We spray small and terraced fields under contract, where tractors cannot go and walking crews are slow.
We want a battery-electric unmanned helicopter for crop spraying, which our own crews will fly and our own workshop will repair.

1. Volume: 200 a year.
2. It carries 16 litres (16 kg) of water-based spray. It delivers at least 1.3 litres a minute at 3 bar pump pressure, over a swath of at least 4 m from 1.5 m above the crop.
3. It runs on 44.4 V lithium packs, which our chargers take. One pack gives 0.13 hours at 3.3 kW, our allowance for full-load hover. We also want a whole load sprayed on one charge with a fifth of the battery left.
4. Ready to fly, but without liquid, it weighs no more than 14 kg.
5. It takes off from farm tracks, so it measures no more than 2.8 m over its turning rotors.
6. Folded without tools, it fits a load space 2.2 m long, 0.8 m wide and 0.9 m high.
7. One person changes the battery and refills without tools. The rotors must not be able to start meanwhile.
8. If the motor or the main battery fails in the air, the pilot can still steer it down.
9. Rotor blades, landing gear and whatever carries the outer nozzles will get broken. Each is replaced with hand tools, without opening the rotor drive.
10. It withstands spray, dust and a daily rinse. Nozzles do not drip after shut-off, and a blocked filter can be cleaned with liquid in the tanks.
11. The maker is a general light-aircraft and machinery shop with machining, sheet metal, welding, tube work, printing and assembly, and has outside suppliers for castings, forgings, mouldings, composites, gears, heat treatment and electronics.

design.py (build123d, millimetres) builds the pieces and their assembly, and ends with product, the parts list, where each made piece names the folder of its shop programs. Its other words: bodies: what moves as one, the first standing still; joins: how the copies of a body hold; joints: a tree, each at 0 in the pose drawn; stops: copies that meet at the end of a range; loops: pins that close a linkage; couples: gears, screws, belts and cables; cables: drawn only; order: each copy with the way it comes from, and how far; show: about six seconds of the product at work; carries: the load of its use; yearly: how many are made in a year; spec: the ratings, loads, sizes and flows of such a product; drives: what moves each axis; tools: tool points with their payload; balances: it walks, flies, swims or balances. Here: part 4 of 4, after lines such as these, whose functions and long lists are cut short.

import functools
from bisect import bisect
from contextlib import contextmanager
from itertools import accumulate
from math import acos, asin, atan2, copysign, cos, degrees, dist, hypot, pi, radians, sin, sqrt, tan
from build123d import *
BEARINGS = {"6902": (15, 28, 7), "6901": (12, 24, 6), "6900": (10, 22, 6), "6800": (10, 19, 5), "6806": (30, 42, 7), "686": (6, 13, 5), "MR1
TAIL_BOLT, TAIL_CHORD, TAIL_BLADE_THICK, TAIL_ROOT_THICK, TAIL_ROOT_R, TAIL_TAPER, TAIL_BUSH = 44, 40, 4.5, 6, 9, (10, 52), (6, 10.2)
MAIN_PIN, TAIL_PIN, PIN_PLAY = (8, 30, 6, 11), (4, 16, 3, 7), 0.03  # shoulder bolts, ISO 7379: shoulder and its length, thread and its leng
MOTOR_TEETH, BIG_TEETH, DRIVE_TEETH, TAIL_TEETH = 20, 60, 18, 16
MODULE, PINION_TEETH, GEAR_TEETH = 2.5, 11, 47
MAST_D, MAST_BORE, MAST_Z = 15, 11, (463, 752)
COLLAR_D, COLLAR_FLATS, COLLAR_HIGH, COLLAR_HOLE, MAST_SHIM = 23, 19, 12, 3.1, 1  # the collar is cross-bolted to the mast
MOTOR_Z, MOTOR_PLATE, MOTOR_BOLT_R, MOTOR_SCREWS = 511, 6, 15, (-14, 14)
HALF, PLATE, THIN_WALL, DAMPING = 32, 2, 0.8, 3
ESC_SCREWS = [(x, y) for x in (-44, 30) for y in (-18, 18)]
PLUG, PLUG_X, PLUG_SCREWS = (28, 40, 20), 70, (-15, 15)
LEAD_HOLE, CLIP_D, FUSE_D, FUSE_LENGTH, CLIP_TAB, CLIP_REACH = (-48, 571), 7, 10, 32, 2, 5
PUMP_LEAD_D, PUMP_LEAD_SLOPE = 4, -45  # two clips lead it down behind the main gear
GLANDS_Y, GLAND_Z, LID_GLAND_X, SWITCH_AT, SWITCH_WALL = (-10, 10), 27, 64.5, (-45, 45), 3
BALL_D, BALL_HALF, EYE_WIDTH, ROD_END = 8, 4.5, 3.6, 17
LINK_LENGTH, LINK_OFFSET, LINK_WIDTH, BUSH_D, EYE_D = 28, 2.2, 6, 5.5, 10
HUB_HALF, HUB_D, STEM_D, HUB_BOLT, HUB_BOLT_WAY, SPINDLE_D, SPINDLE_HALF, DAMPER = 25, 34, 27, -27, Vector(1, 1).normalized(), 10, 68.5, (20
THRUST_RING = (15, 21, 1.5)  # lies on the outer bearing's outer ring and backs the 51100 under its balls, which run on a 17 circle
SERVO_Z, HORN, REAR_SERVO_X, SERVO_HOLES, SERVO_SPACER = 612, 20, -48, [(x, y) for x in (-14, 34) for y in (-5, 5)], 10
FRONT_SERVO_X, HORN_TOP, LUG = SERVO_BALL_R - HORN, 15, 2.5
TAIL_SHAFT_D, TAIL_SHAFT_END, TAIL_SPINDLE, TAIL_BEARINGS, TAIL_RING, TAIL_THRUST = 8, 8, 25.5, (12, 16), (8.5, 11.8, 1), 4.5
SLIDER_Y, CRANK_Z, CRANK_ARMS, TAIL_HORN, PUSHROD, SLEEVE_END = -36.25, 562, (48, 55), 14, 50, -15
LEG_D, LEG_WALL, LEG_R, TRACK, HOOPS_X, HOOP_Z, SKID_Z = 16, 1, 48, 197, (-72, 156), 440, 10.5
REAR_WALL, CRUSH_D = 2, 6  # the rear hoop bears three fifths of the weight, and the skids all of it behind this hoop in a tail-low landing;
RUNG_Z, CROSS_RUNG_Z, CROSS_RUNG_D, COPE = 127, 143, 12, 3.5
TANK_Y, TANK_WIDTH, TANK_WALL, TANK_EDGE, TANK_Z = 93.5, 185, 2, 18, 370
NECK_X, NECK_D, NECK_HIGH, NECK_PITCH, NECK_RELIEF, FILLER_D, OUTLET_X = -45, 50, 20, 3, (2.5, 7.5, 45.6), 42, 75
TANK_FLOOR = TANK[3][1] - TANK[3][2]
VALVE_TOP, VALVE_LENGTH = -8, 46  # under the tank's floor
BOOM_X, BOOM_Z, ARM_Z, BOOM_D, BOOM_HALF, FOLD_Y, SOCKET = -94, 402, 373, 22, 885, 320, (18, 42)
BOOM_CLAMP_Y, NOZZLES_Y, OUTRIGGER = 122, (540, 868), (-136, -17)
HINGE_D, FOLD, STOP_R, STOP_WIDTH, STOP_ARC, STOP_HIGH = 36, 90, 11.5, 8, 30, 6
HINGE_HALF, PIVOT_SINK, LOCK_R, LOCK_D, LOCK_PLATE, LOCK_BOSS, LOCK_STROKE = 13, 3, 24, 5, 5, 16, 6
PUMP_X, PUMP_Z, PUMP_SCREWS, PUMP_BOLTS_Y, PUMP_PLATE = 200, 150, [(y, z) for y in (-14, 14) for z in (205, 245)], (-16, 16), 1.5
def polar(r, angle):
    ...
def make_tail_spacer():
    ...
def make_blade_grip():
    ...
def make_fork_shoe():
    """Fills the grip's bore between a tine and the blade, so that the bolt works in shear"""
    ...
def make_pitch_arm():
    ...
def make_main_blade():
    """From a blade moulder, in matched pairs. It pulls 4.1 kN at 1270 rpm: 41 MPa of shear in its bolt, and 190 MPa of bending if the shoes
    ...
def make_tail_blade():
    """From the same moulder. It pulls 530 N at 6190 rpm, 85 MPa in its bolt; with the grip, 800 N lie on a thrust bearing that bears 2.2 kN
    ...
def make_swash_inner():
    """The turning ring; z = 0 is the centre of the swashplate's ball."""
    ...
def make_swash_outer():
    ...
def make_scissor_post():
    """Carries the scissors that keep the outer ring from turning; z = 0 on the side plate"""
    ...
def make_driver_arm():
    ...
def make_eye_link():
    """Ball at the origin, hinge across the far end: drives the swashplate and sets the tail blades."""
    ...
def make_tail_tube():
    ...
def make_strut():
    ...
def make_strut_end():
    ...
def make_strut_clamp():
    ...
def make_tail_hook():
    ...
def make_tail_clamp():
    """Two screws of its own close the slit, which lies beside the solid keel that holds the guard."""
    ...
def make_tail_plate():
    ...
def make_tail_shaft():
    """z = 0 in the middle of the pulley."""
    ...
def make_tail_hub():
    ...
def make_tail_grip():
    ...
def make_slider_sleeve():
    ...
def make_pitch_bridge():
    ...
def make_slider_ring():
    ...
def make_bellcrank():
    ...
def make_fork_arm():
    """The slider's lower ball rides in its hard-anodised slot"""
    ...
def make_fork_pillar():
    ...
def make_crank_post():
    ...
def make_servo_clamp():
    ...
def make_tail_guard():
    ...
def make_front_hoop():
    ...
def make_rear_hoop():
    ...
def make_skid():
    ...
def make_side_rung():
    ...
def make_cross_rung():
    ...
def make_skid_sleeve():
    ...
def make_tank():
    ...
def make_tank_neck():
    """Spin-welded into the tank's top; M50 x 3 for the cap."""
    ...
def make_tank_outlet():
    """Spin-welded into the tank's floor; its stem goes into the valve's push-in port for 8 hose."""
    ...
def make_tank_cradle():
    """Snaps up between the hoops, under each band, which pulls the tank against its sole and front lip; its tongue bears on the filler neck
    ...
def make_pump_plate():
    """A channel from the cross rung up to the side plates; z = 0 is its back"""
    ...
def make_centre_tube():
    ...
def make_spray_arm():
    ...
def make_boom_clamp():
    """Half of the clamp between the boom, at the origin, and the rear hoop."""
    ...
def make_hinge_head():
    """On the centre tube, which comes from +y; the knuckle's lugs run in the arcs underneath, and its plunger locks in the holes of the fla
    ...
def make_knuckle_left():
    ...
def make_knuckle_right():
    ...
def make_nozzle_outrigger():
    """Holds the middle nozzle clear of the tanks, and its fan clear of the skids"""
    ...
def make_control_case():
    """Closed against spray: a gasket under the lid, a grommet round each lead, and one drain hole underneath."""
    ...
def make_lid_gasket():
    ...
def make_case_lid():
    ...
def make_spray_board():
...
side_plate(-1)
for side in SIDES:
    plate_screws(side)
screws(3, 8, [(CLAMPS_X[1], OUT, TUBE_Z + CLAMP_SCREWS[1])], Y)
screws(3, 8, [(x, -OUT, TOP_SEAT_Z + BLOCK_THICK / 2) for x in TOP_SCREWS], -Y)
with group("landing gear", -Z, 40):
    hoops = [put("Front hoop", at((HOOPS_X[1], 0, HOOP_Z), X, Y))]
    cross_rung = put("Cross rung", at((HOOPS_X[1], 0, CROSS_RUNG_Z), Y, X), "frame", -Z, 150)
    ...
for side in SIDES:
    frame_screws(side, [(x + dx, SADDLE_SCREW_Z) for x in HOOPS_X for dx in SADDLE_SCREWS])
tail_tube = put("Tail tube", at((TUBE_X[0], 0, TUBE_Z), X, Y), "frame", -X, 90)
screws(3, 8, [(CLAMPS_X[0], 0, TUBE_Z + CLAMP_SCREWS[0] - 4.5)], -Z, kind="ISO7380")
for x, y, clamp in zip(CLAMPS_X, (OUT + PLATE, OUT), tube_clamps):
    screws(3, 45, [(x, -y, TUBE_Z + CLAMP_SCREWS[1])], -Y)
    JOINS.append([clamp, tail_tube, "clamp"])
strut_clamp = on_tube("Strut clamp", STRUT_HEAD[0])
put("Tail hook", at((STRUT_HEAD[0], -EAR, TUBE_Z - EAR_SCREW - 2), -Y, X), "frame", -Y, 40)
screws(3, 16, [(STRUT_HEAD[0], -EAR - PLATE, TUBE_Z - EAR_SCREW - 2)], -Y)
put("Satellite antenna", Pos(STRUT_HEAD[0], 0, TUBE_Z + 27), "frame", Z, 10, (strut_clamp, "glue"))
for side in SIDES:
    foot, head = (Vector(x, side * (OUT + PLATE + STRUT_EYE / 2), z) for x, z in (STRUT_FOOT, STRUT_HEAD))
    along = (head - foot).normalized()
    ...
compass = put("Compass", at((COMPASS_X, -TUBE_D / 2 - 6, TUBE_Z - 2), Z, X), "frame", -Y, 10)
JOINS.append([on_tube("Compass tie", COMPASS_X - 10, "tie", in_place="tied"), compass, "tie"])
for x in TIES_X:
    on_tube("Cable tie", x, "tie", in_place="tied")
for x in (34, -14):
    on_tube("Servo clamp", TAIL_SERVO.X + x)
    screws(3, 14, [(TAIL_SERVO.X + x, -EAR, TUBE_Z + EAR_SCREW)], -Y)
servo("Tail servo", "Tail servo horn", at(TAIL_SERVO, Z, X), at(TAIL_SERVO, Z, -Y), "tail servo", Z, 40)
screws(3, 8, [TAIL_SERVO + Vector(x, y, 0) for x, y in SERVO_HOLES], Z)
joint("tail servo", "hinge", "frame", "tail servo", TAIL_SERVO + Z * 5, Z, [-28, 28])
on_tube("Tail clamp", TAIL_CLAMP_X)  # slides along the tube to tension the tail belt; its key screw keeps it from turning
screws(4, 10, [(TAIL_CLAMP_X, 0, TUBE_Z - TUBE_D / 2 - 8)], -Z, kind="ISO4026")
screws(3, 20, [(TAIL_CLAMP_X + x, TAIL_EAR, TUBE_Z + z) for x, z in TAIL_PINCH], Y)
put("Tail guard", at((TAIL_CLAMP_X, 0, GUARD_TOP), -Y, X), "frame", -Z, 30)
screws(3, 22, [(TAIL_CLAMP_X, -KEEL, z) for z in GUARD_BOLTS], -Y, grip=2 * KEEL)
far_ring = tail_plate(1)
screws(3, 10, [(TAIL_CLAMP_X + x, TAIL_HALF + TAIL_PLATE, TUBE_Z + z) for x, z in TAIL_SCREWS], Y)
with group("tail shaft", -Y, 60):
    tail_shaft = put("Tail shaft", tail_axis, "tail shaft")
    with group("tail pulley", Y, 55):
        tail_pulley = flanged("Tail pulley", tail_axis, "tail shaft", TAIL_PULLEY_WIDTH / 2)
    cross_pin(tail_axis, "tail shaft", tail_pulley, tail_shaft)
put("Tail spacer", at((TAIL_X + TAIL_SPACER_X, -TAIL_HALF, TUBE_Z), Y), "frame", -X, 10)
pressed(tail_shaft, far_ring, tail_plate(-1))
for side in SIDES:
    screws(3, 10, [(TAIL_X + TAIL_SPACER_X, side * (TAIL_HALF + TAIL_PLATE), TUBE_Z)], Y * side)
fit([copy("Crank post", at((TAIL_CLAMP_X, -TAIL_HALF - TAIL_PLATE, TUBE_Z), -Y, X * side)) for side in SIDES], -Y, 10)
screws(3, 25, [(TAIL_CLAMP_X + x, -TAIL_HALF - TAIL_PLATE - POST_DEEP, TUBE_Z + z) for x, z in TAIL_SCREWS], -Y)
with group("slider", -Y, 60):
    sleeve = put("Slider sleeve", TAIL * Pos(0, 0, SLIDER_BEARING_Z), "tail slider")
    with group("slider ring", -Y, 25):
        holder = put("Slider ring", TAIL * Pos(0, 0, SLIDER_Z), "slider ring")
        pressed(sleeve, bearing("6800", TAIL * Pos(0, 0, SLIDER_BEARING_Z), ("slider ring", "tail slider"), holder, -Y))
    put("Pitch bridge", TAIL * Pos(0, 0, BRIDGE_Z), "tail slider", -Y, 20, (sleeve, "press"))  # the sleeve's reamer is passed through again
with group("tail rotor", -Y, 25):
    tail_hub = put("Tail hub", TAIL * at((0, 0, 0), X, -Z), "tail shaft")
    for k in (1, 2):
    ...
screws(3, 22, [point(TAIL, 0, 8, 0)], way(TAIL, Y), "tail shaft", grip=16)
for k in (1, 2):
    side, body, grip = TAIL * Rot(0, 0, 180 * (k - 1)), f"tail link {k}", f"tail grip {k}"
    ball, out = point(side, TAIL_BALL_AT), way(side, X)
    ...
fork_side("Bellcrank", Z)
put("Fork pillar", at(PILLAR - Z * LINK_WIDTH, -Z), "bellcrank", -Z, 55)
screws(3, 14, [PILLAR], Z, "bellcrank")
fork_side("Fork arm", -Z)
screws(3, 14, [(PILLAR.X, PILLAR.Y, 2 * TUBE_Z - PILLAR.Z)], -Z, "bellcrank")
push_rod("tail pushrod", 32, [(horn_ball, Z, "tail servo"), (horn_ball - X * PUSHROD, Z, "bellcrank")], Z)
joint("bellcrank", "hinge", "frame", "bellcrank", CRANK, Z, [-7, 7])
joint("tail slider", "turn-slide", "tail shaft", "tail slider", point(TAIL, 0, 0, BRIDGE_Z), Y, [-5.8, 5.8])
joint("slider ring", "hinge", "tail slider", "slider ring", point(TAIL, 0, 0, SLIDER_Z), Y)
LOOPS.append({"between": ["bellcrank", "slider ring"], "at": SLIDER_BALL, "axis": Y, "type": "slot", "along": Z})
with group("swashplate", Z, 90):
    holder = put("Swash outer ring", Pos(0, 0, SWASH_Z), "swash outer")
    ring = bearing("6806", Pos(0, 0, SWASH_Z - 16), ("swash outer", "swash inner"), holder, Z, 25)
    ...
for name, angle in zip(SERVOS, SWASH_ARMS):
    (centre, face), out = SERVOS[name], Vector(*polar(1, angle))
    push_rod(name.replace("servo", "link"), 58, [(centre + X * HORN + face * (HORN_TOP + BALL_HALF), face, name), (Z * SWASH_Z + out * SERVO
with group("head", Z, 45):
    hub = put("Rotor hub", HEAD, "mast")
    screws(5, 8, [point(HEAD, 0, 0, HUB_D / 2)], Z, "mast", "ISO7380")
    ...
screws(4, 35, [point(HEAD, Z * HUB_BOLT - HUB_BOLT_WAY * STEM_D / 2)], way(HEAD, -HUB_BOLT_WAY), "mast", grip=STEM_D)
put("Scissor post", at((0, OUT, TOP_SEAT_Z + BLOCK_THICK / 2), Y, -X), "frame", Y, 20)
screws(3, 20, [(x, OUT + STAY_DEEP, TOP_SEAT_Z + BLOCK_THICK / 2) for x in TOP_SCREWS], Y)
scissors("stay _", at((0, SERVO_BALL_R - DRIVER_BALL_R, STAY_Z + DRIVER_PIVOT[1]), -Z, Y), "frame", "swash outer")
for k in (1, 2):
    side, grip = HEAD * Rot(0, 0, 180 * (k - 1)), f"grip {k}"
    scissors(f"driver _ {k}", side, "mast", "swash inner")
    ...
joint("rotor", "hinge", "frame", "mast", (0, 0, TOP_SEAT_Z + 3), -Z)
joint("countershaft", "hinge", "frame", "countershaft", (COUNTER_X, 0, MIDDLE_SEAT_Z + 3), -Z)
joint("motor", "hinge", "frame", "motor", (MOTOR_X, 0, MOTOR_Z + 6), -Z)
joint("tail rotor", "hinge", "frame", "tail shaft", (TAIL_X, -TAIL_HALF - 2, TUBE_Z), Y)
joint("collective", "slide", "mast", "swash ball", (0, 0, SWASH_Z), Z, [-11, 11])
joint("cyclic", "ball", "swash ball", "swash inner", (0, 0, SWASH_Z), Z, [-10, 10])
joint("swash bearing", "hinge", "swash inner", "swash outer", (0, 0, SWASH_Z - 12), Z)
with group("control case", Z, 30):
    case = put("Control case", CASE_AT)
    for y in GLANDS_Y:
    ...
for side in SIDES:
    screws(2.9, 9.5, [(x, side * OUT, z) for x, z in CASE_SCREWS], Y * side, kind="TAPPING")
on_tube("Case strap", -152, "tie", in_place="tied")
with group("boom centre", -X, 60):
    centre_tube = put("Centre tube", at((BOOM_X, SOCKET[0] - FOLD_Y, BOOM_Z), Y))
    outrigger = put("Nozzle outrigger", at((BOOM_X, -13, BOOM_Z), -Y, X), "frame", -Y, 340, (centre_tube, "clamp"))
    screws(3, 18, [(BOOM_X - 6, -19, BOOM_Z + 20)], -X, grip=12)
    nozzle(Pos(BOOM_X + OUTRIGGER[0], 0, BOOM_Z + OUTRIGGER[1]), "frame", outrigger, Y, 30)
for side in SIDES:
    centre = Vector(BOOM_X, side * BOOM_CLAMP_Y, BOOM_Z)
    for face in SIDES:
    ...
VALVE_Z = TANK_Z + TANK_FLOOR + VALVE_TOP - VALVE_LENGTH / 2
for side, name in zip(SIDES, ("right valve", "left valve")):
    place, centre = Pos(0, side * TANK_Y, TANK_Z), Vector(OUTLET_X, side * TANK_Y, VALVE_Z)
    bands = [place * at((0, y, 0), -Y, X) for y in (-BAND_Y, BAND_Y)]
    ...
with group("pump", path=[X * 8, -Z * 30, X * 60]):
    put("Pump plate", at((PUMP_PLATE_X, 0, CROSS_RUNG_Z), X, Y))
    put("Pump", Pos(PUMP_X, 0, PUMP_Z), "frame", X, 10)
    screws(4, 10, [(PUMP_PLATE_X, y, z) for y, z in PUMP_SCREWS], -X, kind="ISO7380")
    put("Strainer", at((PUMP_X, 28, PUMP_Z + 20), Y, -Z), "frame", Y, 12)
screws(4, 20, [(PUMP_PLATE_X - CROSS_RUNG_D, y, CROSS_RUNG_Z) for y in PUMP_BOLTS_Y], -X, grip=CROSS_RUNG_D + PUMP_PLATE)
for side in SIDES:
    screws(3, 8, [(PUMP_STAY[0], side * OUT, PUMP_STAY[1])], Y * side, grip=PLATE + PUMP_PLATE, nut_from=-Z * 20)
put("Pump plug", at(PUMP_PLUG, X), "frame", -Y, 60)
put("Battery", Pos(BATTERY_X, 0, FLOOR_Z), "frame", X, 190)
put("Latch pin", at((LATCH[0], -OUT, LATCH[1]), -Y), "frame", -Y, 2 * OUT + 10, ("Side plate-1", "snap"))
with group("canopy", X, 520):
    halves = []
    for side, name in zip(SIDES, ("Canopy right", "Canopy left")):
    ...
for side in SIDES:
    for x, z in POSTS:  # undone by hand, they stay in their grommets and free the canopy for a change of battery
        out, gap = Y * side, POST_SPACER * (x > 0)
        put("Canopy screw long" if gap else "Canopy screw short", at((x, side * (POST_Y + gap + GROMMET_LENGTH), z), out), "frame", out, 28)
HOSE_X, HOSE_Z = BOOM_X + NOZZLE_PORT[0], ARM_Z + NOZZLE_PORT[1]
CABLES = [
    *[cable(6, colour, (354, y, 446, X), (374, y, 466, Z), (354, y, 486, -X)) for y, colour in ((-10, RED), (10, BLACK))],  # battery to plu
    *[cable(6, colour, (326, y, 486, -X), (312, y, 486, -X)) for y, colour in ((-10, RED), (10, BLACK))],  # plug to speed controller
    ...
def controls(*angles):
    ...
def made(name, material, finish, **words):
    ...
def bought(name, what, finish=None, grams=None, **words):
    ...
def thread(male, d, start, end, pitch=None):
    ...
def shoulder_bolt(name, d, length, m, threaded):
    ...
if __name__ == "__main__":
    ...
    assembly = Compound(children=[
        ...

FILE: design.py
        *copies("Blade grip", make_blade_grip()),  # Blade grip
        *copies("Pitch arm", make_pitch_arm()),  # Pitch arm
        *copies("Main blade", make_main_blade()),  # Main blade
        *copies("Fork shoe", make_fork_shoe()),  # Fork shoe
        *copies("Swash inner ring", make_swash_inner()),  # Swash inner ring
        *copies("Swash outer ring", make_swash_outer()),  # Swash outer ring
        *copies("Scissor post", make_scissor_post()),  # Scissor post
        *copies("Driver arm", make_driver_arm()),  # Driver arm
        *copies("Eye link", make_eye_link()),  # Eye link
        *copies("Tail tube", make_tail_tube()),  # Tail tube
        *copies("Strut", make_strut()),  # Strut
        *copies("Strut end", make_strut_end()),  # Strut end
        *copies("Strut clamp", make_strut_clamp()),  # Strut clamp
        *copies("Tail hook", make_tail_hook()),  # Tail hook
        *copies("Servo clamp", make_servo_clamp()),  # Servo clamp
        *copies("Tail clamp", make_tail_clamp()),  # Tail clamp
        *copies("Tail plate", make_tail_plate()),  # Tail plate
        *copies("Tail spacer", make_tail_spacer()),  # Tail spacer
        *copies("Tail shaft", make_tail_shaft()),  # Tail shaft
        *copies("Tail hub", make_tail_hub()),  # Tail hub
        *copies("Tail grip", make_tail_grip()),  # Tail grip
        *copies("Tail blade", make_tail_blade()),  # Tail blade
        *copies("Slider sleeve", make_slider_sleeve()),  # Slider sleeve
        *copies("Pitch bridge", make_pitch_bridge()),  # Pitch bridge
        *copies("Slider ring", make_slider_ring()),  # Slider ring
        *copies("Bellcrank", make_bellcrank()),  # Bellcrank
        *copies("Fork arm", make_fork_arm()),  # Fork arm
        *copies("Fork pillar", make_fork_pillar()),  # Fork pillar
        *copies("Crank post", make_crank_post()),  # Crank post
        *copies("Tail guard", make_tail_guard()),  # Tail guard
        *copies("Front hoop", make_front_hoop()),  # Front hoop
        *copies("Rear hoop", make_rear_hoop()),  # Rear hoop
        *copies("Skid", make_skid()),  # Skid
        *copies("Side rung", make_side_rung()),  # Side rung
        *copies("Cross rung", make_cross_rung()),  # Cross rung
        *copies("Skid sleeve", make_skid_sleeve()),  # Skid sleeve
        *copies("Tank", make_tank()),  # Tank
        *copies("Tank neck", make_tank_neck()),  # Tank neck
        *copies("Tank outlet", make_tank_outlet()),  # Tank outlet
        *copies("Tank cradle", make_tank_cradle()),  # Tank cradle
        *copies("Tank band", make_tank_band()),  # Tank band
        *copies("Pump plate", make_pump_plate()),  # Pump plate
        *copies("Centre tube", make_centre_tube()),  # Centre tube
        *copies("Spray arm", make_spray_arm()),  # Spray arm
        *copies("Boom clamp", make_boom_clamp()),  # Boom clamp
        *copies("Hinge head", make_hinge_head()),  # Hinge head
        *copies("Knuckle left", make_knuckle_left()),  # Knuckle left
        *copies("Knuckle right", make_knuckle_right()),  # Knuckle right
        *copies("Nozzle outrigger", make_nozzle_outrigger()),  # Nozzle outrigger
        *copies("Control case", make_control_case()),  # Control case
        *copies("Case lid", make_case_lid()),  # Case lid
        *copies("Lid gasket", make_lid_gasket()),  # Lid gasket
        *copies("Spray board", make_spray_board()),  # Spray board
        *copies("Damping pad", make_damping_pad()),  # Damping pad
        *copies("Canopy left", make_canopy_left()),  # Canopy left
        *copies("Canopy right", make_canopy_right()),  # Canopy right
        *copies("Motor stator", make_motor_stator()),  # Motor stator
        *copies("Motor rotor", make_motor_rotor()),  # Motor rotor
        *copies("Speed controller", make_speed_controller()),  # Speed controller
        *copies("Battery", make_battery()),  # Battery
        *copies("Power plug", make_power_plug()),  # Power plug
        *copies("Latch pin", make_latch_pin()),  # Latch pin
        *copies("Slider ball", make_link_ball()),  # Slider ball
        *copies("Motor belt", make_motor_belt()),  # Motor belt
        *copies("Tail belt", make_tail_belt()),  # Tail belt
        *copies("Freewheel", make_freewheel()),  # Freewheel
        *copies("Mast shim", make_ring(MAST_D + 0.1, 19, MAST_SHIM)),  # Mast shim
        *copies("Countershaft shim", make_ring(12.1, 15.5, 1)),  # Countershaft shim
        *copies("Pulley pin", make_ring(1.8, 3, 18)),  # Pulley pin
        *copies("Swash servo", make_servo_case()),  # Swash servo
        *copies("Swash servo horn", make_servo_horn(HORN)),  # Swash servo horn
        *copies("Tail servo", make_servo_case()),  # Tail servo
        *copies("Tail servo horn", make_servo_horn(TAIL_HORN)),  # Tail servo horn
        *copies("Servo spacer", make_ring(3.2, 6, SERVO_SPACER)),  # Servo spacer
        *copies("Rod end", make_rod_end()),  # Rod end
        *copies("Rod end ball", make_link_ball()),  # Rod end ball
        *copies("Eye race", make_ball_race(10, BALL_D, EYE_WIDTH)),  # Eye race
        *copies("Eye ball", make_link_ball()),  # Eye ball
        *copies("Swash ball race", make_ball_race(26, 22, 9)),  # Swash ball race
        *copies("Swash ball", make_swash_ball()),  # Swash ball
        *copies("Shoulder screw", make_shoulder_screw()),  # Shoulder screw
        *copies("Pivot bush", make_ring(4, BUSH_D + 0.03, LINK_WIDTH)),  # Pivot bush
        *copies("Eye bush", make_ring(BALL_D + 0.05, EYE_D + 0.03, 4)),  # Eye bush
        *copies("Main blade bolt", make_shoulder_bolt(*MAIN_PIN)),  # Main blade bolt
        *copies("Tail blade bolt", make_shoulder_bolt(*TAIL_PIN)),  # Tail blade bolt
        *copies("Hinge bolt", make_shoulder_bolt(*MAIN_PIN)),  # Hinge bolt
        *copies("Damper shim", make_ring(10.1, 13.6, 1)),  # Damper shim
        *copies("Thrust ring", make_ring(*THRUST_RING)),  # Thrust ring
        *copies("Thrust race", make_ring(11, 24, 6.46)),  # Thrust race
        *copies("Thrust washer", make_ring(SPINDLE_D, 23.6, 2.5)),  # Thrust washer
        *copies("Spindle washer", make_ring(6.4, 18, 1.6)),  # Spindle washer
        *copies("Tail thrust ring", make_ring(*TAIL_RING)),  # Tail thrust ring
        *copies("Tail thrust race", make_ring(6.2, 12, 3.26)),  # Tail thrust race
        *copies("Tail thrust washer", make_ring(6, 11.8, 1.2)),  # Tail thrust washer
        *copies("Tail spindle washer", make_ring(3.2, 9, 0.8)),  # Tail spindle washer
        *copies("Tail blade bush", make_ring(TAIL_PIN[0], *TAIL_BUSH)),  # Tail blade bush
        *copies("Washer M3", make_ring(3.2, 7, 0.5)),  # Washer M3
        *copies("Washer M6", make_ring(6.4, 12, 1.6)),  # Washer M6
        *copies("Autopilot", make_autopilot()),  # Autopilot
        *copies("Receiver", make_box(40, 26, 14)),  # Receiver
        *copies("Servo converter", make_box(40, 26, 12)),  # Servo converter
        *copies("Standby battery", make_box(56, 30, 15)),  # Standby battery
        *copies("Arming switch", make_arming_switch()),  # Arming switch
        *copies("Switch nut", make_switch_nut()),  # Switch nut
        *copies("Compass", make_box(96, 12, 22, 2)),  # Compass
        *copies("Satellite antenna", make_box(52, 44, 8, 10)),  # Satellite antenna
        *copies("Case strap", make_case_strap()),  # Case strap
        *copies("Cable tie", make_cable_tie(False)),  # Cable tie
        *copies("Compass tie", make_cable_tie(True)),  # Compass tie
        *copies("Pump", make_pump()),  # Pump
        *copies("Strainer", make_strainer()),  # Strainer
        *copies("Pump plug", make_ring(4, 12, 32)),  # Pump plug
        *copies("Nozzle body", make_nozzle_body()),  # Nozzle body
        *copies("Nozzle tip", make_nozzle_tip()),  # Nozzle tip
        *copies("Blanking plug", make_blanking_plug()),  # Blanking plug
        *copies("Tank cap", make_tank_cap()),  # Tank cap
        *copies("Valve body", make_valve_body()),  # Valve body
        *copies("Valve lever", make_valve_lever()),  # Valve lever
        *copies("Plunger body", make_plunger_body()),  # Plunger body
        *copies("Plunger pin", make_plunger_pin()),  # Plunger pin
        *copies("Skid plug", make_tube_plug(LEG_D, REAR_WALL)),  # Skid plug
        *copies("Skid foot", make_tube_plug(LEG_D, REAR_WALL, 2 * SKID_Z, 6)),  # Skid foot
        *copies("Boom plug", make_tube_plug(BOOM_D, THIN_WALL)),  # Boom plug
        *copies("Rung sleeve", make_ring(4.2, CRUSH_D, CROSS_RUNG_D)),  # Rung sleeve
        *copies("Fuse", make_pin(FUSE_D, 0, FUSE_LENGTH)),  # Fuse
        *copies("Fuse clip", make_clip(FUSE_D)),  # Fuse clip
        *copies("Lead clip", make_clip(CLIP_D)),  # Lead clip
        *copies("Pump lead clip", make_clip(PUMP_LEAD_D)),  # Pump lead clip
        *copies("Canopy screw short", make_canopy_screw(16)),  # Canopy screw short
        *copies("Canopy screw long", make_canopy_screw(25)),  # Canopy screw long
        *copies("Canopy shoe", make_canopy_shoe()),  # Canopy shoe
        *copies("Grommet", make_grommet()),  # Grommet
        *copies("Bearing 6800 inner", make_inner_ring("6800")),  # Bearing 6800 inner
        *copies("Bearing 6800 outer", make_outer_ring("6800")),  # Bearing 6800 outer
        *copies("Bearing 6806 inner", make_inner_ring("6806")),  # Bearing 6806 inner
        *copies("Bearing 6806 outer", make_outer_ring("6806")),  # Bearing 6806 outer
        *copies("Bearing MR126 inner", make_inner_ring("MR126")),  # Bearing MR126 inner
        *copies("Bearing MR126 outer", make_outer_ring("MR126")),  # Bearing MR126 outer
        *copies("Bearing 686 inner", make_inner_ring("686")),  # Bearing 686 inner
        *copies("Bearing 686 outer", make_outer_ring("686")),  # Bearing 686 outer
        *copies("Bearing 6900 inner", make_inner_ring("6900")),  # Bearing 6900 inner
        *copies("Bearing 6900 outer", make_outer_ring("6900")),  # Bearing 6900 outer
        *copies("Bearing 6901 inner", make_inner_ring("6901")),  # Bearing 6901 inner
        *copies("Bearing 6901 outer", make_outer_ring("6901")),  # Bearing 6901 outer
        *copies("Bearing 6902 inner", make_inner_ring("6902")),  # Bearing 6902 inner
        *copies("Bearing 6902 outer", make_outer_ring("6902")),  # Bearing 6902 outer
        *copies("Bearing F688 inner", make_inner_ring("F688")),  # Bearing F688 inner
        *copies("Bearing F688 outer", make_outer_ring("F688")),  # Bearing F688 outer
        *copies("Button screw M3x6", make_screw("ISO7380", 3, 6)),  # Button screw M3x6
        *copies("Button screw M3x8", make_screw("ISO7380", 3, 8)),  # Button screw M3x8
        *copies("Button screw M4x10", make_screw("ISO7380", 4, 10)),  # Button screw M4x10
        *copies("Button screw M5x8", make_screw("ISO7380", 5, 8)),  # Button screw M5x8
        *copies("Cap screw M3x10", make_screw("ISO4762", 3, 10)),  # Cap screw M3x10
        *copies("Cap screw M3x14", make_screw("ISO4762", 3, 14)),  # Cap screw M3x14
        *copies("Cap screw M3x16", make_screw("ISO4762", 3, 16)),  # Cap screw M3x16
        *copies("Cap screw M3x18", make_screw("ISO4762", 3, 18)),  # Cap screw M3x18
        *copies("Cap screw M3x20", make_screw("ISO4762", 3, 20)),  # Cap screw M3x20
        *copies("Cap screw M3x22", make_screw("ISO4762", 3, 22)),  # Cap screw M3x22
        *copies("Cap screw M3x25", make_screw("ISO4762", 3, 25)),  # Cap screw M3x25
        *copies("Cap screw M3x45", make_screw("ISO4762", 3, 45)),  # Cap screw M3x45
        *copies("Cap screw M3x8", make_screw("ISO4762", 3, 8)),  # Cap screw M3x8
        *copies("Cap screw M4x10", make_screw("ISO4762", 4, 10)),  # Cap screw M4x10
        *copies("Cap screw M4x12", make_screw("ISO4762", 4, 12)),  # Cap screw M4x12
        *copies("Cap screw M4x16", make_screw("ISO4762", 4, 16)),  # Cap screw M4x16
        *copies("Cap screw M4x20", make_screw("ISO4762", 4, 20)),  # Cap screw M4x20
        *copies("Cap screw M4x30", make_screw("ISO4762", 4, 30)),  # Cap screw M4x30
        *copies("Cap screw M4x35", make_screw("ISO4762", 4, 35)),  # Cap screw M4x35
        *copies("Cap screw M4x40", make_screw("ISO4762", 4, 40)),  # Cap screw M4x40
        *copies("Cap screw M5x40", make_screw("ISO4762", 5, 40)),  # Cap screw M5x40
        *copies("Cap screw M6x16", make_screw("ISO4762", 6, 16)),  # Cap screw M6x16
        *copies("Jam nut M3", make_jam_nut(3)),  # Jam nut M3
        *copies("Jam nut M8", make_jam_nut(8)),  # Jam nut M8
        *copies("Link rod 32", make_pin(3, -32, 0)),  # Link rod 32
        *copies("Link rod 58", make_pin(3, -58, 0)),  # Link rod 58
        *copies("Link rod 61", make_pin(3, -61, 0)),  # Link rod 61
        *copies("Locknut M3", make_locknut(3)),  # Locknut M3
        *copies("Locknut M4", make_locknut(4)),  # Locknut M4
        *copies("Locknut M5", make_locknut(5)),  # Locknut M5
        *copies("Locknut M6", make_locknut(6)),  # Locknut M6
        *copies("Set screw M4x6", make_screw("ISO4026", 4, 6)),  # Set screw M4x6
        *copies("Set screw M4x10", make_screw("ISO4026", 4, 10)),  # Set screw M4x10
        *copies("Tapping screw 2.9x9.5", make_screw("TAPPING", 2.9, 9.5)),  # Tapping screw 2.9x9.5
    ])

AL6061, AL7075, AL5052 = "aluminium 6061-T6", "aluminium 7075-T6", "aluminium 5052-H32"
BLACK_METAL, BLUE_METAL, BARE_METAL, WHITE, CREAM = "black anodised", "blue anodised", "aluminium", "white paint", "#f6efd2 paint"
MOTOR = "brushless outrunner motor 450 rpm/V, 44.4 V, 5.1 kW, 115 A"
SERVO, YAW_SERVO = "waterproof servo 7.4 V, 3.5 N m, 0.1 s, with horn", "waterproof tail servo 7.4 V, 1.8 N m, 0.05 s, with horn"
VALVE, PLUNGER = "ball valve with push-in ports for 8 hose and FKM seats", "spring index plunger M8, pin 5, stroke 6, with knob"
REDUCTION = BIG_TEETH / MOTOR_TEETH * GEAR_TEETH / PINION_TEETH
MOTOR_RPM, MOTOR_RATED, MOTOR_PEAK = 16500, 2.4, 4.0  # N m at 115 A, and at the 190 A to which the controller is set: 12 N m on the freewheel

product = {
    "name": "Crop-spraying electric helicopter, 16 litres",
    "yearly": 200,
    "pieces": {
        **made("Side plate", AL6061, BLACK_METAL),
        **made("Frame doubler", AL6061, BARE_METAL),
        **made("Bearing block", AL6061, BARE_METAL),
        **made("Top block", AL6061, BARE_METAL),
        **made("Motor plate", AL6061, BARE_METAL),
        **made("Counter plate", AL6061, BARE_METAL),
        **made("Tube clamp", AL6061, BLACK_METAL),
        **made("Gear saddle", AL6061, BARE_METAL),
        **made("Saddle cap", AL6061, BARE_METAL),
        **made("Frame spacer", AL6061, BARE_METAL),
        **made("Canopy post", AL6061, BARE_METAL),
        **made("Battery deck", AL5052, BLACK_METAL),
        **made("Battery pad", "foam", "black foam"),
        **made("Battery buffer", "rubber EPDM", "black rubber"),
        **made("Mast", "alloy steel 42CrMo4", "steel"),
        **made("Mast collar", AL7075, BLACK_METAL),
        **made("Gear hub", AL7075, BARE_METAL),
        **made("Main gear", "acetal (POM)", "white plastic"),
        **made("Countershaft", "case-hardening steel 16MnCr5", "steel"),
        **made("Big pulley", AL7075, BARE_METAL),
        **made("Motor pulley", AL7075, BARE_METAL),
        **made("Drive pulley", AL7075, BARE_METAL),
        **made("Tail pulley", AL7075, BARE_METAL),
        **made("Pulley flange", AL6061, BARE_METAL),
        **made("Rotor hub", AL7075, BLUE_METAL),
        **made("Spindle", "alloy steel 42CrMo4", "steel"),
        **made("Damper", "TPU", "black rubber"),
        **made("Blade grip", AL7075, BLUE_METAL),
        **made("Pitch arm", AL7075, BLUE_METAL),
        **made("Fork shoe", AL7075, BARE_METAL),
        **made("Swash inner ring", AL7075, BLUE_METAL),
        **made("Swash outer ring", AL7075, BLUE_METAL),
        **made("Scissor post", AL6061, BLACK_METAL),
        **made("Driver arm", AL7075, BLUE_METAL),
        **made("Eye link", AL7075, BLACK_METAL),
        **made("Tail tube", AL6061, BLACK_METAL),
        **made("Strut", AL6061, BLACK_METAL),
        **made("Strut end", AL6061, BARE_METAL),
        **made("Strut clamp", AL6061, BLACK_METAL),
        **made("Tail hook", AL6061, BARE_METAL),
        **made("Servo clamp", AL6061, BLACK_METAL),
        **made("Tail clamp", AL6061, BLACK_METAL),
        **made("Tail plate", AL6061, BLUE_METAL),
        **made("Tail spacer", AL6061, BARE_METAL),
        **made("Tail shaft", "alloy steel 42CrMo4", "steel"),
        **made("Tail hub", "alloy steel 42CrMo4", "zinc steel"),
        **made("Tail grip", AL7075, BLUE_METAL),
        **made("Slider sleeve", "phosphor bronze", "bronze"),
        **made("Pitch bridge", AL7075, BLUE_METAL),
        **made("Slider ring", AL7075, BLUE_METAL),
        **made("Bellcrank", AL7075, BLACK_METAL),
        **made("Fork arm", AL7075, BLACK_METAL),
        **made("Fork pillar", AL6061, BLACK_METAL),
        **made("Crank post", AL6061, BLACK_METAL),
        **made("Tail guard", AL6061, BLACK_METAL),
        **made("Front hoop", AL6061, WHITE),
        **made("Rear hoop", AL6061, WHITE),
        **made("Skid", AL6061, WHITE),
        **made("Side rung", AL6061, WHITE),
        **made("Cross rung", AL6061, WHITE),
        **made("Skid sleeve", "rubber EPDM", "#eee6c8 rubber"),
        **made("Tank", "HDPE", "#e4e2d4 plastic"),
        **made("Tank neck", "HDPE", "#e4e2d4 plastic", threads=[thread(True, NECK_D, (0, 0, NECK_HIGH), (0, 0, NECK_RELIEF[1]), NECK_PITCH)]),
        **made("Tank outlet", "HDPE", "black plastic"),
        **made("Tank cradle", "PP", "white plastic"),
        **made("Pump plate", AL5052, BLACK_METAL),
        **made("Centre tube", AL6061, BLACK_METAL),
        **made("Spray arm", AL6061, BLACK_METAL),
        **made("Boom clamp", "PA12", "black plastic"),
        **made("Hinge head", AL6061, BARE_METAL),
        **made("Knuckle left", "PA12", "black plastic"),
        **made("Knuckle right", "PA12", "black plastic"),
        **made("Nozzle outrigger", "PA12", "black plastic"),
        **made("Control case", "PA12", "#b4b4b0 plastic"),
        **made("Case lid", "ABS", "#b4b4b0 plastic"),
        **made("Lid gasket", "foam", "black foam"),
        **made("Spray board", "FR4", "green"),
        **made("Damping pad", "foam", "black foam"),
        **made("Canopy left", "ABS", CREAM),
        **made("Canopy right", "ABS", CREAM),
        **made("Canopy shoe", "PA12", "black plastic"),
        **bought("Main blade", "moulded carbon rotor blade 1000 x 80, root 18, hole 8, from a balanced pair, centre of mass at quarter chord", "black paint", 400),
        **bought("Tail blade", "moulded carbon tail blade 136 x 40, root 6, from a balanced pair", "grey plastic", 12),
        **bought("Motor stator", MOTOR, "black paint", 330, threads=[thread(False, 4, (*polar(MOTOR_BOLT_R, a), 0), (*polar(MOTOR_BOLT_R, a), 8)) for a in range(45, 360, 90)]),
        **bought("Motor rotor", MOTOR, "black paint", 240),
        **bought("Speed controller", "brushless speed controller 12S 200 A with governor", "dark grey paint", 230, threads=[thread(False, 3, (x, y, 0), (x, y, 7)) for x, y in ESC_SCREWS]),
        **bought("Battery", "hard-case lithium-polymer battery 12S 44.4 V 10 Ah 25C with protection board, thermistor, balance lead and pull loop", "#30343c plastic", 2700),
        **bought("Power plug", "anti-spark battery plug and panel socket, 250 A", "red plastic", 55, threads=[thread(False, 3, (0, y, 0), (0, y, 7)) for y in PLUG_SCREWS]),
        **bought("Latch pin", "ball-lock pin 8 x 68 with lanyard", "steel", 32, material="stainless steel 304"),
        **bought("Slider ball", "stainless link ball 8 with 3 hole", "steel", 1.5, material="stainless steel 420"),
        **bought("Motor belt", "toothed belt HTD 375-5M-15", "black rubber", 22, material="rubber"),
        **bought("Tail belt", "toothed belt HTD 2870-5M-9", "black rubber", 91, material="rubber"),
        **bought("Freewheel", "roller freewheel with bearings HFL1426", "steel", 20),
        **bought("Mast shim", "shim washer 15 x 19 x 1", "steel"),
        **bought("Countershaft shim", "shim washer 12 x 15.5 x 1", "steel"),
        **bought("Pulley pin", "spring pin ISO 8752 3 x 18, 3.4 across when free", "steel", material="stainless spring steel 301"),
        **bought("Swash servo", SERVO, "black plastic", 72),
        **bought("Swash servo horn", SERVO, "aluminium", 7, threads=[thread(False, 3, (HORN, 0, HORN_TOP), (HORN, 0, HORN_TOP - 4))]),
        **bought("Tail servo", YAW_SERVO, "black plastic", 62),
        **bought("Tail servo horn", YAW_SERVO, "black paint", 5, threads=[thread(False, 3, (TAIL_HORN, 0, HORN_TOP), (TAIL_HORN, 0, HORN_TOP - 4))]),
        **bought("Servo spacer", "aluminium spacer 3.2 x 6 x 10", "aluminium", 0.6),
        **bought("Rod end", "rod end M3 with stainless ball", "blackened steel", 2.5, threads=[thread(False, 3, (ROD_END, 0, 0), (ROD_END - 9.4, 0, 0))]),
        **bought("Rod end ball", "rod end M3 with stainless ball", "steel", 1.5),
        **bought("Eye race", "spherical plain bearing 3 x 10", "bronze", 1),
        **bought("Eye ball", "spherical plain bearing 3 x 10", "steel", 1.5),
        **bought("Swash ball race", "stainless spherical plain bearing SGE15C", "steel", 13, material="stainless steel 420"),
        **bought("Swash ball", "stainless spherical plain bearing SGE15C", "steel", 14, material="stainless steel 420"),
        **bought("Shoulder screw", "shoulder screw 4 x 6, M3", "steel", threads=[thread(True, 3, (0, 0, 0), (0, 0, -5))]),
        **bought("Pivot bush", "self-lubricating polymer bush 4 x 5.5 x 6", "grey plastic", 0.1, material="acetal (POM)"),
        **bought("Eye bush", "self-lubricating polymer bush 8 x 10 x 4", "grey plastic", 0.2, material="acetal (POM)"),
        **shoulder_bolt("Main blade bolt", *MAIN_PIN),
        **shoulder_bolt("Tail blade bolt", *TAIL_PIN),
        **shoulder_bolt("Hinge bolt", *MAIN_PIN),
        **bought("Damper shim", "shim washer 10 x 13.6 x 1", "steel"),
        **bought("Thrust ring", "hardened support washer DIN 988 15 x 21 x 1.5", "steel"),
        **bought("Thrust race", "thrust ball bearing 51100", "steel", 13),
        **bought("Thrust washer", "thrust ball bearing 51100", "steel", 7),
        **bought("Spindle washer", "washer ISO 7093 M6", "steel"),
        **bought("Tail thrust ring", "hardened support washer 8.5 x 11.8 x 1", "steel"),
        **bought("Tail thrust race", "thrust ball bearing F6-12M", "steel", 1.4),
        **bought("Tail thrust washer", "thrust ball bearing F6-12M", "steel", 0.8),
        **bought("Tail spindle washer", "washer ISO 7093 M3", "steel"),
        **bought("Tail blade bush", "hardened steel sleeve 4 x 6 x 10.2", "steel", 1.3),
        **bought("Autopilot", "helicopter autopilot with gyros and barometer, 6 to 8.4 V", "#1f3fae paint", 110),
        **bought("Receiver", "radio receiver 2.4 GHz, 7.4 V", "black plastic", 16),
        **bought("Servo converter", "step-down converter 12S to 7.4 V 20 A with changeover to a standby battery and a switch input", "dark grey paint", 45),
        **bought("Standby battery", "hard-case lithium-polymer battery 2S 7.4 V 0.85 Ah 30C with protection board and thermistor", "#30343c plastic", 50),

        **bought("Arming switch", "miniature locking toggle switch 28 V DC 5 A, sealed IP67, with M6 x 0.75 bush", "steel", 5, threads=[thread(True, 6, (0, 0, 5), (0, 0, -SWITCH_WALL), 0.75)]),
        **bought("Switch nut", "panel nut M6 x 0.75 with sealing lip", "steel", 1, threads=[thread(False, 6, (0, 0, 0), (0, 0, 3), 0.75)]),
        **bought("Compass", "magnetometer module 5 V", "white plastic", 22),
        **bought("Satellite antenna", "satellite receiver with patch antenna 5 V", "dark grey plastic", 24),
        **bought("Case strap", "hook-and-loop strap 16 wide", "black fabric", 7, material="fabric"),
        **bought("Tank band", "webbing strap 15 wide with cam buckle, 1.2 kN", "white fabric", 22, material="fabric"),
        **bought("Cable tie", "cable tie 7 wide", "white plastic", 2, material="PA6"),
        **bought("Compass tie", "cable tie 7 wide, long", "black plastic", 2, material="PA6"),
        **bought("Pump", "diaphragm pump 12 V 6 A, 3.5 L/min at 3 bar, with pressure switch and push-in outlets", "black plastic", 400, threads=[thread(False, 12, (0, 28, 20), (0, 19, 20), 1)] + [thread(False, 4, (PUMP_FOOT, y, z - PUMP_Z), (PUMP_FOOT + 10, y, z - PUMP_Z)) for y, z in PUMP_SCREWS]),
        **bought("Strainer", "suction strainer 50 mesh with screw-off cap and two hose tails", "grey plastic", 14, threads=[thread(True, 12, (0, 0, 0), (0, 0, -8), 1)]),
        **bought("Pump plug", "waterproof two-pole cable plug 10 A", "red plastic", 6),
        **bought("Nozzle body", "nozzle body with anti-drip valve, push-in ports for 8 hose and clamp for 22 tube", "black plastic", 32, material="acetal (POM)", threads=[thread(True, 16, (0, 0, -NOZZLE_DROP), (0, 0, -NOZZLE_DROP - 8), 1.5)]),
        **bought("Nozzle tip", "flat-fan nozzle 110 degrees, 0.6 L/min, with cap", "#17602a plastic", 7, material="acetal (POM)", threads=[thread(False, 16, (0, 0, 0), (0, 0, -9), 1.5)]),
        **bought("Blanking plug", "push-in blanking plug 8", "black plastic", 1, material="acetal (POM)"),
        **bought("Tank cap", "vented tank cap 50 x 3 with liner", "#f2c21c plastic", 18, material="PP", threads=[thread(False, NECK_D, (0, 0, -15), (0, 0, 0), NECK_PITCH)]),
        **bought("Valve body", VALVE, "black plastic", 14, material="acetal (POM)"),
        **bought("Valve lever", VALVE, "blue plastic", 4, material="acetal (POM)"),
        **bought("Jam nut M8", "ISO4035 M8"),
        **bought("Plunger body", PLUNGER, "steel", 11, material="stainless steel 304", threads=[thread(True, 8, (0, 0, 0), (0, 0, LOCK_BOSS - 1))]),
        **bought("Plunger pin", PLUNGER, "black plastic", 9, material="stainless steel 304"),
        **bought("Skid plug", "ribbed tube plug 16", "white rubber", 1, material="TPE"),
        **bought("Skid foot", "ribbed tube plug 16 with buffer head 21", "white rubber", 3, material="TPE"),
        **bought("Boom plug", "ribbed tube plug 22", "black rubber", 2, material="TPE"),
        **bought("Rung sleeve", "aluminium spacer 4.2 x 6 x 12", "aluminium", 0.5),
        **bought("Fuse", "fuse 10 A 125 V DC, 5 x 20, in a sealed in-line holder", "black plastic", 6),
        **bought("Fuse clip", "nylon P-clip 10", "black plastic", 1, material="PA6"),
        **bought("Lead clip", "aluminium P-clip 7 with a cushioned loop", BLACK_METAL, 1.5, material=AL5052),
        **bought("Pump lead clip", "aluminium P-clip 4 with a cushioned loop", BLACK_METAL, 1, material=AL5052),
        **bought("Canopy screw short", "flat knurled thumb screw DIN 653 M4 x 16, aluminium", BLACK_METAL, 3, threads=[thread(True, 4, (0, 0, 0), (0, 0, -16))]),
        **bought("Canopy screw long", "flat knurled thumb screw DIN 653 M4 x 25, aluminium", BLACK_METAL, 3, threads=[thread(True, 4, (0, 0, 0), (0, 0, -25))]),
        **bought("Grommet", "rubber grommet 4 x 9", "black rubber", 1, material="rubber"),
        **{f"Bearing {size} {ring}": {"bought": f"BEARING {size}"} if size not in ("6806", "F688", "MR126") else {"bought": f"sealed ball bearing {size}-2RS", "finish": "steel", "material": "bearing steel 100Cr6"}
           for size in BEARINGS for ring in ("outer", "inner")},
        **{name: {"bought": size} for name, size in SCREWS.items()},
    },
    "bodies": BODIES,
    "joins": JOINS,
    "joints": JOINTS,
    "loops": LOOPS,
    "couples": [
        {"follows": "countershaft", "drive": "rotor", "ratio": -GEAR_TEETH / PINION_TEETH, "between": [countershaft, "Main gear-1"]},
        {"follows": "motor", "drive": "countershaft", "between": [motor_pulley, big_pulley], "belt": "Motor belt-1"},
        {"follows": "tail rotor", "drive": "countershaft", "ratio": DRIVE_TEETH / TAIL_TEETH, "between": [tail_pulley, drive_pulley], "belt": "Tail belt-1"},
    ],
    "stops": STOPS,
    "drives": [
        {"joint": "rotor", "by": ["Motor stator-1", "Motor rotor-1"], "rated": round(MOTOR_RATED * REDUCTION), "peak": round(MOTOR_PEAK * REDUCTION), "speed": round(6 * MOTOR_RPM / REDUCTION)},
        *[{"joint": name, "by": [f"Swash servo-{k}", f"Swash servo horn-{k}"], "rated": 1.5, "peak": 3.5, "speed": 600} for k, name in enumerate(SERVOS, 1)],
        {"joint": "tail servo", "by": ["Tail servo-1", "Tail servo horn-1"], "rated": 0.8, "peak": 1.8, "speed": 1200},
    ],
    "tools": [{"on": "Tank-1", "at": [20, 0, 280], "payload_kg": 16}],
    "carries": [{"on": ["Tank-1", "Tank-2"], "newtons": 160}],
    "balances": True,  # the centre of mass lies 14 ahead of the mast with full tanks, which 2 degrees of cyclic trim
    # 44.4 V, 190 A at most from the battery, through the 250 A anti-spark plug: speed controller (200 A) and by three phases the motor (115 A).
    # 44.4 V, 6 A from the controller's terminals through the 10 A fuse to the servo converter, and on to the spray board. Behind the board's own 3 A fuse, 12 V, 8 A feed the pump (6 A) through the red plug.
    # 7.4 V, 20 A from the servo converter: autopilot, and on its three-core leads the four servos (4 A each) and the receiver; 5 V from it for compass and satellite antenna.
    # If the 44.4 V fail, the converter changes over to the standby battery, which it keeps charged and which flies the controls for 10 minutes, so that the aircraft can autorotate.
    # The arming switch, outside on the control case, cuts the 7.4 V from both sources; with no signal, controller and pump stay off while battery and canopy are fitted.
    # The autopilot signals the throttle and the receiver the pump; the transmitter's stop switch, or loss of signal, cuts both. The controller reads speed from the phases.
    "cables": CABLES,
    "order": STEPS[0],
    "show": [
        {"move": controls(360, 18, 18, 18, 20), "seconds": 1.4, "steady": True},
        {"move": controls(720, -14, 10, 10, -20), "seconds": 1.2, "steady": True},
        {"move": controls(1080, 0, -14, 14, 0), "seconds": 1.2, "steady": True},
        {"move": controls(1440, 0, 0, 0, 0), "seconds": 1.4},
        {"move": {"left lock": LOCK_STROKE, "right lock": LOCK_STROKE}, "seconds": 0.2},
        {"move": {"left arm": FOLD, "right arm": FOLD}, "seconds": 1.0},
        {"move": {"left lock": 0, "right lock": 0}, "seconds": 0.2},
    ],
    # 10.0 kg empty, and 2.7 kg of battery. With full tanks it hovers at 1270 rpm on 7 degrees of pitch and 20 N m, and the tail holds 15 N on 10 degrees.
    "spec": {"grams": 12700, "volts": 44.4, "watts": 3300, "run_hours": 0.13, "loads": [{"joint": "rotor", "newton_metres": round(MOTOR_RATED * REDUCTION)}],
             "flows": [{"of": "water", "bar": 0.1, "bore": 3, "in": [OUTLET_X, TANK_Y, TANK_Z + TANK_FLOOR], "out": [OUTLET_X, TANK_Y, VALVE_Z - VALVE_LENGTH / 2 + 3], "open": {"left valve": 0}, "shut": {"left valve": 90}},
                       {"of": "water", "bar": 3, "bore": 3, "in": [PUMP_X, 35, PUMP_Z], "out": [PUMP_X, -34, PUMP_Z + 11]},
                       {"of": "water", "bar": 3, "bore": 1, "in": [HOSE_X, NOZZLES_Y[1] - 12, HOSE_Z], "out": [BOOM_X, NOZZLES_Y[1], ARM_Z - NOZZLE_DROP - 22]}]},
}
